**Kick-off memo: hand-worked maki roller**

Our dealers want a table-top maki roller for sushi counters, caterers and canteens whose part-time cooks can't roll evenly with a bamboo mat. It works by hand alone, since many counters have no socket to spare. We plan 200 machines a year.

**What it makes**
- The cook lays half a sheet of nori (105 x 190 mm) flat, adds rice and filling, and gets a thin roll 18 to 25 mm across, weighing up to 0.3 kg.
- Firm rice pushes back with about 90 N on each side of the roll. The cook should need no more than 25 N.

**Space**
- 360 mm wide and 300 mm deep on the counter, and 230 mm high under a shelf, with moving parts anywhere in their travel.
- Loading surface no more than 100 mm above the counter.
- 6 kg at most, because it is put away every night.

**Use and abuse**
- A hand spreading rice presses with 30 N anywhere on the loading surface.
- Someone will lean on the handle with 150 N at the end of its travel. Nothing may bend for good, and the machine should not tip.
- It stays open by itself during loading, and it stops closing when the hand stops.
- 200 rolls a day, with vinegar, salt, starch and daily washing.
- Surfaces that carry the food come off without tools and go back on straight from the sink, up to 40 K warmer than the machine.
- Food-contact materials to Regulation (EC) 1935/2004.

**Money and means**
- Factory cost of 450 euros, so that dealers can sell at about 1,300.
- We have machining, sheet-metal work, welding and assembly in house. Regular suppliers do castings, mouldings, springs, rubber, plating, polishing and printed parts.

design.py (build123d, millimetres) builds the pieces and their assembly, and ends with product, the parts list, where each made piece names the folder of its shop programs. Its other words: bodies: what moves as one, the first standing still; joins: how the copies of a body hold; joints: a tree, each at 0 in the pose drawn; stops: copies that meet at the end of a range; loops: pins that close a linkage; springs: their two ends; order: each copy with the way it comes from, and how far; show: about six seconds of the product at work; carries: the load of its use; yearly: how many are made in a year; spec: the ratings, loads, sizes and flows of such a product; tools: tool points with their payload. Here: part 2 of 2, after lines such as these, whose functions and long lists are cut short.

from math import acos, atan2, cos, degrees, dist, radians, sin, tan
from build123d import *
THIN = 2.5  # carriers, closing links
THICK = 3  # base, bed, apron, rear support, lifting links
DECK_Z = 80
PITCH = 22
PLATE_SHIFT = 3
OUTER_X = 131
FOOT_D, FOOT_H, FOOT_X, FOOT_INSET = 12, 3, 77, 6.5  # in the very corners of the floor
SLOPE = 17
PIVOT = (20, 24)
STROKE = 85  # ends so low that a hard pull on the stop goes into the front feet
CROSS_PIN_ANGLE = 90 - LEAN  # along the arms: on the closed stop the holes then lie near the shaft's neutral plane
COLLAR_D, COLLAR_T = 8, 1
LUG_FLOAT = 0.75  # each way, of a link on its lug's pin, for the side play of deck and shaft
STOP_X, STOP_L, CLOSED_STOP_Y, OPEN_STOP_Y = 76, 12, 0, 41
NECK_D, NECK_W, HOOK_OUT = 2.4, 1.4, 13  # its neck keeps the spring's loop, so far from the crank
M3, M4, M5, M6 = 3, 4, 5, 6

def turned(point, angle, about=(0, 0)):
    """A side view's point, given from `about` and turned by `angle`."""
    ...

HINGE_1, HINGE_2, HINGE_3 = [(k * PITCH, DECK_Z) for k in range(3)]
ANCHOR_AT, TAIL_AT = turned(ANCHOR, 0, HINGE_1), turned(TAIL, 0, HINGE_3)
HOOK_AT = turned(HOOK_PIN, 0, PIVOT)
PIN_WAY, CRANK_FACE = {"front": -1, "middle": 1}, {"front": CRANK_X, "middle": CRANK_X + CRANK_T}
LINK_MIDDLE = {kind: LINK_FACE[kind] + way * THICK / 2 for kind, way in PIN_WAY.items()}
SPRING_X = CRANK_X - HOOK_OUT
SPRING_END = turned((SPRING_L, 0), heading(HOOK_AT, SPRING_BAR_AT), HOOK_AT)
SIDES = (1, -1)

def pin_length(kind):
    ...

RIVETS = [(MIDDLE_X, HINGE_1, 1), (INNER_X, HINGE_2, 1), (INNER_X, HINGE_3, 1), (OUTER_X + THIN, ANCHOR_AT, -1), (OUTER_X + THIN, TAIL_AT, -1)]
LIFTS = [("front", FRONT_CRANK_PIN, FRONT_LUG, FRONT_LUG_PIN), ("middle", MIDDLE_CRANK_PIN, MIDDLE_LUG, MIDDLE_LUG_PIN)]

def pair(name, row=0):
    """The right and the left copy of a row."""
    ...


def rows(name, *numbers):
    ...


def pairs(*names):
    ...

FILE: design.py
def made(name, material="stainless steel 304", finish="stainless steel", **more):
    return {name: {"folder": name.lower().replace(" ", "_"), "material": material, "finish": finish, **more}}


def put(copies, way, travel):
    return {"put": copies, "from": list(way), "travel": travel}


def sideways(copies, travel, way=1):
    """Right and left copies, each from its own side (way = -1: from the middle)."""
    return [put(copies[k::2], (side * way, 0, 0), travel) for k, side in enumerate(SIDES)]


def hinge(name, on, point, x=0, axis=1, **more):
    return {"name": name, "type": "hinge", "on": on, "moves": name, "at": [x, *point], "axis": [axis, 0, 0], **more}


ABOVE, BELOW, BEFORE, BEHIND = (0, 0, 1), (0, 0, -1), (0, -1, 0), (0, 1, 0)
HANDS = list(zip(("right", "left"), SIDES))
# body, what it turns on and where, what it drives and where, x of its middle plane
LINKS = [*[(f"{kind} link", "lever", a, f"{kind} plate", b, LINK_MIDDLE[kind]) for kind, a, _, b in LIFTS],
         ("closing link", "frame", ANCHOR_AT, "rear plate", TAIL_AT, OUTER_X + THIN / 2)]
CARRIER_NAMES = ["Front carrier-1", "Fixed carrier-1", "Middle carrier-1", "Rear carrier-1"]
PLATE_NAMES = ["Front plate-1", "Narrow plate-1", "Narrow plate-2", "Rear plate-1"]
STAKED_IN = ["Front carrier-1", "Fixed carrier-1", "Rear carrier-1", "Fixed carrier-1", "Rear carrier-1"]
BUSHED = [*["Fixed carrier-1"] * 2, *["Middle carrier-1"] * 4, *pair("Closing link") * 2]
STEEL = dict(finish="stainless steel", material="stainless steel 304")
POLYMER = dict(finish="dark grey plastic", material="acetal (POM)")
SMALL_BUSH = {"bought": "flanged polymer bush 5 x 6 x 3.5", **POLYMER, "grams": 0.1}
LINK_PULL = pin_length("link") - COLLAR_T - LUG_FLOAT + 0.1  # how far a link slides to come off its pins
BUFFER = "stop screw M6 x 12 with urethane head 10 x 3"


def riveting(row):
    return sideways(pair("Hinge rivet", row), 8, -RIVETS[row][2])


def link_parts(row, k):
    """A lifting link with its two bushes."""
    return [pair("Lifting link", row)[k], *rows("Link bush", 2 * row, 2 * row + 1)[k::2]]


def lugs(row):
    """The two lugs of a carrier, each with its pin."""
    return [f"@{hand} {LIFTS[row][0]} lug" for hand, _ in HANDS]


def locking(plate, way, travel):
    """A plate goes in along the deck, and then to the left."""
    return {"put": [plate], "path": [[PLATE_SHIFT, 0, 0], [travel * v for v in way]]}


def male(d, pitch, start, end):
    return [{"male": True, "d": d, "pitch": pitch, "from": [0, 0, start], "to": [0, 0, end]}]


def weld_stud(length):
    return {"bought": f"weld stud M5 x {length}, ISO 13918 PT", **STEEL, "grams": round(0.15 * length, 1), "threads": male(M5, 0.8, 1.5, length)}


product = {
    "name": "Maki roller",
    "yearly": 200,
    "pieces": {
        **made("Base"), **made("Apron", finish="polished stainless steel"), **made("Rear support"), **made("Bed"), **made("End bracket"),
        **made("Label", "PET", "#d9dde2 plastic"),
        **made("Front carrier"), **made("Fixed carrier"), **made("Middle carrier"), **made("Rear carrier"), **made("Clip"), **made("Lug"),
        **made("Front plate", "acetal (POM)", "white plastic"), **made("Narrow plate", "acetal (POM)", "white plastic"), **made("Rear plate", "acetal (POM)", "white plastic"),
        **made("Hinge rivet", set=True), **made("Closing link"), **made("Lifting link"), **made("Return spring"), **made("Spring bar"),
        **made("Crank"), **made("Stop arm"), **made("Link pin", set=True), **made("Crank pin", set=True),
        **made("Shaft", "stainless steel 17-4PH"), **made("Spacer"), **made("Arm"), **made("Grip core"), **made("Grip", "acetal (POM)", "#e4e4de plastic"),
        "Foot": {"bought": f"FOOT {FOOT_D}x{FOOT_H}"},
        "Bush": {"bought": "flanged polymer bush 12 x 14 x 7, ISO 3547", **POLYMER, "grams": 0.6},
        "Hinge bush": SMALL_BUSH, "Link bush": SMALL_BUSH,
        "Cross pin": {"bought": "coiled spring pin 4 x 24, ISO 8750", **STEEL, "grams": 1.6},
        "Spring pin": {"bought": "grooved pin with neck 4 x 25, DIN 1469", **STEEL, "grams": 2.4},
        "Open stop": {"bought": BUFFER, **STEEL, "grams": 3.2, "threads": male(M6, 1, 0, -STOP_L)},
        "Stop pad": {"bought": BUFFER, "finish": "black rubber", "material": "TPU", "grams": 0.3},
        "Bed stud": weld_stud(12), "Base stud": weld_stud(16),
        **{name: {"bought": size, **STEEL} for name, size in {
            "Cover screw": "ISO7380 M3x6", "Bracket screw": "ISO7380 M3x5", "Rod screw": "ISO7380 M4x10", "Grip screw": "ISO10642 M5x12",
            "Closed stop": "ISO4026 M6x12", "Lock nut": "ISO4032 M6", "Deck nut": "ISO7040 M5", "Dowel": "ISO2338 4x8", "Plate pin": "ISO2338 3x5",
            "Retaining clip": "DIN6799 4", "Pivot washer": "ISO7089 M8", "Pivot nut": "ISO4032 M8"}.items()},
    },
    "bodies": {
        "frame": ["Base-1"],
        "lever": ["Shaft-1", "Grip-1", "Grip core-1", *rows("Cross pin", 0, 1), *rows("Crank pin", 0, 1), *rows("Retaining clip", 0, 2),
                  *pairs("Crank", "Stop arm", "Spring pin", "Spacer", "Arm", "Pivot washer", "Pivot nut", "Grip screw")],
        "front plate": ["Front carrier-1", "Front plate-1", *pairs("Clip", "Plate pin", "Lug", "Link pin", "Hinge rivet"), *pair("Retaining clip", 1)],
        "middle plate": ["Middle carrier-1", "Narrow plate-2", *pair("Clip", 2), *pair("Plate pin", 2), *pair("Lug", 1), *pair("Link pin", 1), *pair("Retaining clip", 3), *rows("Hinge bush", 1, 2)],
        "rear plate": ["Rear carrier-1", "Rear plate-1", *pair("Clip", 3), *pair("Plate pin", 3), *rows("Hinge rivet", 2, 4)],
        **{f"{hand} {kind} link": link_parts(row, k) for row, kind in enumerate(PIN_WAY) for k, (hand, _) in enumerate(HANDS)},
        **{f"{hand} closing link": [pair("Closing link")[k], *rows("Hinge bush", 3, 4)[k::2]] for k, (hand, _) in enumerate(HANDS)},
    },
    "joins": [
        # clips and lugs are TIG plug welded on their tenons and dressed flush; a jig holds the lugs by their pins, and the carrier by its hinge holes
        *[[copy, name, "weld"] for row, name in enumerate(CARRIER_NAMES) for copy in pair("Clip", row)],
        *[[copy, name, "weld"] for row, name in enumerate(CARRIER_NAMES[::2]) for copy in pair("Lug", row)],
        *[[copy, name, "press"] for row, name in enumerate(CARRIER_NAMES) for copy in pair("Plate pin", row)],
        # for washing, a thumb pushes each plate to the right with 20 to 45 N, which bows it off its pip, and slides it out:
        # the outer ones first, then the narrow ones, still bowed, over the empty outer carriers
        *[[plate, name, "snap"] for plate, name in zip(PLATE_NAMES, CARRIER_NAMES)],
        *[[copy, name, "stake"] for row, name in enumerate(STAKED_IN) for copy in pair("Hinge rivet", row)],
        *[[a, b, "stake"] for a, b in zip(rows("Link pin", 0, 1) + rows("Crank pin", 0, 1), rows("Lug", 0, 1) + 2 * pair("Crank"))],
        *[[copy, "Fixed carrier-1", "weld"] for copy in pairs("Bed stud", "Base stud")],  # by capacitor discharge
        *[[a, b, "press"] for a, b in zip(rows("Cross pin", 0, 1) + pair("Spring pin"), pairs("Crank", "Stop arm", "Crank"))],
        *[[copy, "Shaft-1", "press"] for copy in pair("Arm")],
        *[[copy, "Base-1", "press"] for copy in pair("Dowel")],
        # bushes are sold oversize and drawn as they sit; each is kept in by its flange
        *[[copy, "Base-1", "press"] for copy in pair("Bush")],
        *[[a, b, "press"] for a, b in zip(rows("Hinge bush", 0, 1, 2, 3, 4), BUSHED)],
        *[[bush, link, "press"] for row in (0, 1) for k in (0, 1) for link, *bushes in [link_parts(row, k)] for bush in bushes],
        # feet and label are self-adhesive, and the stop pads come bonded to their screws
        *[[a, b, "glue"] for a, b in zip(pair("Stop pad"), pair("Open stop"))],
        *[[copy, "Base-1", "glue"] for copy in rows("Foot", 0, 1)],
        ["Label-1", "Apron-1", "glue"],
    ],
    "joints": [
        hinge("lever", "frame", PIVOT, range=[0, STROKE]),
        # the links set the plates' travel; the roof has 3 degrees more than square, which play and spring-back take up under load
        hinge("front plate", "frame", HINGE_1, axis=-1, range=[0, 91]),
        hinge("middle plate", "frame", HINGE_2, range=[0, 91]),
        hinge("rear plate", "middle plate", HINGE_3, range=[0, 93.5]),
        *[hinge(f"{hand} {name}", on, at, side * x) for name, on, at, _, _, x in LINKS for hand, side in HANDS],
    ],
    "loops": [{"between": [f"{hand} {name}", driven], "at": [side * x, *at], "axis": [1, 0, 0]} for name, _, _, driven, at, x in LINKS for hand, side in HANDS],
    "stops": [{"joint": "lever", "at": at, "between": ["Stop arm-1", stop]} for at, stop in ((0, "Stop pad-1"), (STROKE, "Closed stop-1"))],
    "springs": [{"copy": copy, "from": ["lever", [side * SPRING_X, *HOOK_AT]], "to": ["frame", [side * SPRING_X, *SPRING_END]]} for copy, side in zip(pair("Return spring"), SIDES)],
    "order": [
        # each lug is reamed and gets its pin while it is still loose; nothing is cut in it after welding
        *[{"group": f"{hand} {kind} lug", "steps": [{"put": [pair("Lug", row)[k]]}, put([pair("Link pin", row)[k]], (side * way, 0, 0), 10)]}
          for row, (kind, way) in enumerate(PIN_WAY.items()) for k, (hand, side) in enumerate(HANDS)],
        {"group": "front leaf", "steps": [{"put": ["Front carrier-1"]}, put(pair("Clip"), ABOVE, 10), put(lugs(0), BELOW, 10), put(pair("Plate pin"), ABOVE, 10)]},
        {"group": "middle leaf", "steps": [{"put": ["Middle carrier-1"]}, put(pair("Clip", 2), ABOVE, 10), put(lugs(1), BELOW, 20), put(pair("Plate pin", 2), ABOVE, 10), *sideways(rows("Hinge bush", 1, 2), 5)]},
        *[{"group": f"{hand} closer", "steps": [{"put": [pair("Closing link")[k]]}, put(rows("Hinge bush", 3, 4)[k::2], (-side, 0, 0), 5)]} for k, (hand, side) in enumerate(HANDS)],
        # the closing links are riveted to the rear carrier while a punch still reaches its inside
        {"group": "rear leaf", "steps": [{"put": ["Rear carrier-1"]}, put(pair("Clip", 3), ABOVE, 10), put(pair("Plate pin", 3), ABOVE, 10), *sideways(["@right closer", "@left closer"], 10), *riveting(4)]},
        {"group": "bed", "steps": [{"put": ["Bed-1"]}, *sideways(pair("End bracket"), 10), *sideways(rows("Bracket screw", 0, 1), 12)]},
        *[{"group": f"{hand} {kind} lifter", "steps": [{"put": link_parts(row, k)[:1]}, put(link_parts(row, k)[1:], (-side * way, 0, 0), 5)]}
          for row, (kind, way) in enumerate(PIN_WAY.items()) for k, (hand, side) in enumerate(HANDS)],
        *[{"group": f"{hand} crank", "steps": [{"put": [pair("Crank")[k]]}, *[put([pair("Crank pin", row)[k]], (side * way, 0, 0), 14) for row, way in enumerate(PIN_WAY.values())],
                                               put([pair("Spring pin")[k]], (-side, 0, 0), 14)]} for k, (hand, side) in enumerate(HANDS)],
        *[{"group": f"{hand} buffer", "steps": [{"put": pairs("Open stop", "Stop pad")[k::2]}, put([pair("Lock nut")[k]], BELOW, 12)]} for k, (hand, _) in enumerate(HANDS)],
        {"group": "stand", "steps": [
            {"put": ["Base-1"]}, put(rows("Foot", 0, 1), BELOW, 10), *sideways(pair("Bush"), 10, -1), put(pair("Dowel"), ABOVE, 10),
            put(["@right buffer", "@left buffer"], ABOVE, 15), put(pair("Closed stop"), BELOW, 15), put(pair("Lock nut", 1), ABOVE, 12),
            put(["@right crank", "@left crank"], ABOVE, 60), put(pair("Stop arm"), ABOVE, 60), put(pair("Spacer"), BEFORE, 40), put(["Shaft-1"], (1, 0, 0), 260),
            put(rows("Cross pin", 0, 1), (0, *turned((1, 0), CROSS_PIN_ANGLE)), 40)]},
        {"put": ["Fixed carrier-1"]}, put(pair("Clip", 1), ABOVE, 10), put(pairs("Bed stud", "Base stud"), BELOW, 10), put(pair("Plate pin", 1), ABOVE, 10), *sideways(pair("Hinge bush"), 5),
        locking("Narrow plate-1", BEFORE, 30), put(["@front leaf"], BEFORE, 30), *riveting(0), put(["@middle leaf"], BEHIND, 30), *riveting(1),
        locking("Narrow plate-2", BEHIND, 30), put(["@rear leaf"], BEHIND, 40), *riveting(2), *riveting(3),
        put(["@bed"], BELOW, 40), put(pair("Deck nut"), BELOW, 15), put(["@stand"], BELOW, 40), put(pair("Deck nut", 1), BELOW, 15),
        # each link comes up through the floor's window, the front one behind the shaft, and slides sideways onto both its pins
        *[{"put": [f"@{hand} front lifter"], "path": [[-side * (HOOK_OUT + THICK), 0, 0], [0, 40, -20], [0, 0, -50]]} for hand, side in HANDS],
        *[{"put": [f"@{hand} middle lifter"], "path": [[side * LINK_PULL, 0, 0], [0, 0, -70]]} for hand, side in HANDS],
        put(rows("Retaining clip", 0, 1, 2, 3), BELOW, 12),
        # the stops are set and locked here. The springs' loops are slipped along the bar before it goes in, and then drawn onto the cranks' pins
        put(["Spring bar-1"], BEHIND, 50), *sideways(pair("Rod screw"), 15), put(pair("Return spring"), (0, 1, 0.5), 60),
        put(["Apron-1"], (0, *turned((-1, 0), SLOPE)), 150), *sideways(rows("Cover screw", 0, 1), 10), put(["Label-1"], (0, *turned((0, 1), SLOPE)), 10),
        {"put": ["Rear support-1"], "path": [[0, *turned((50, 0), -SLOPE)], [0, 80, 0]]}, *sideways(rows("Cover screw", 2, 3), 10),
        put(["Arm-1"], (1, 0, 0), 20), put(["Pivot washer-1"], (1, 0, 0), 15), put(["Pivot nut-1"], (1, 0, 0), 15), put(["Grip core-1"], (-1, 0, 0), 20), put(["Grip screw-1"], (1, 0, 0), 15), put(["Grip-1"], (-1, 0, 0), 300),
        put(["Arm-2"], (-1, 0, 0), 20), put(["Pivot washer-2"], (-1, 0, 0), 15), put(["Pivot nut-2"], (-1, 0, 0), 15), put(["Grip screw-2"], (-1, 0, 0), 15),
        locking("Front plate-1", BEFORE, 45), locking("Rear plate-1", BEHIND, 25),
    ],
    "show": [{"move": {"lever": at}, "seconds": t} for at, t in ((STROKE, 2.2), (STROKE - 12, 0.7), (STROKE, 0.9), (0, 2.2))],
    "tools": [{"on": "Narrow plate-1", "at": [0, PITCH / 2, DECK_Z], "payload_kg": 0.3}],
    "carries": [{"on": PLATE_NAMES, "newtons": 30}],  # a hand spreading rice
    "spec": {"grams": 5000, "work": [{"drive": "lever", "by": "hand", "out": "rear plate", "travel": 89, "newtons": 1000}],  # N mm: 90 N on the roll's top
             "loads": [{"joint": "lever", "newtons": 150}]},  # a cook leaning on the grip at the stop
}
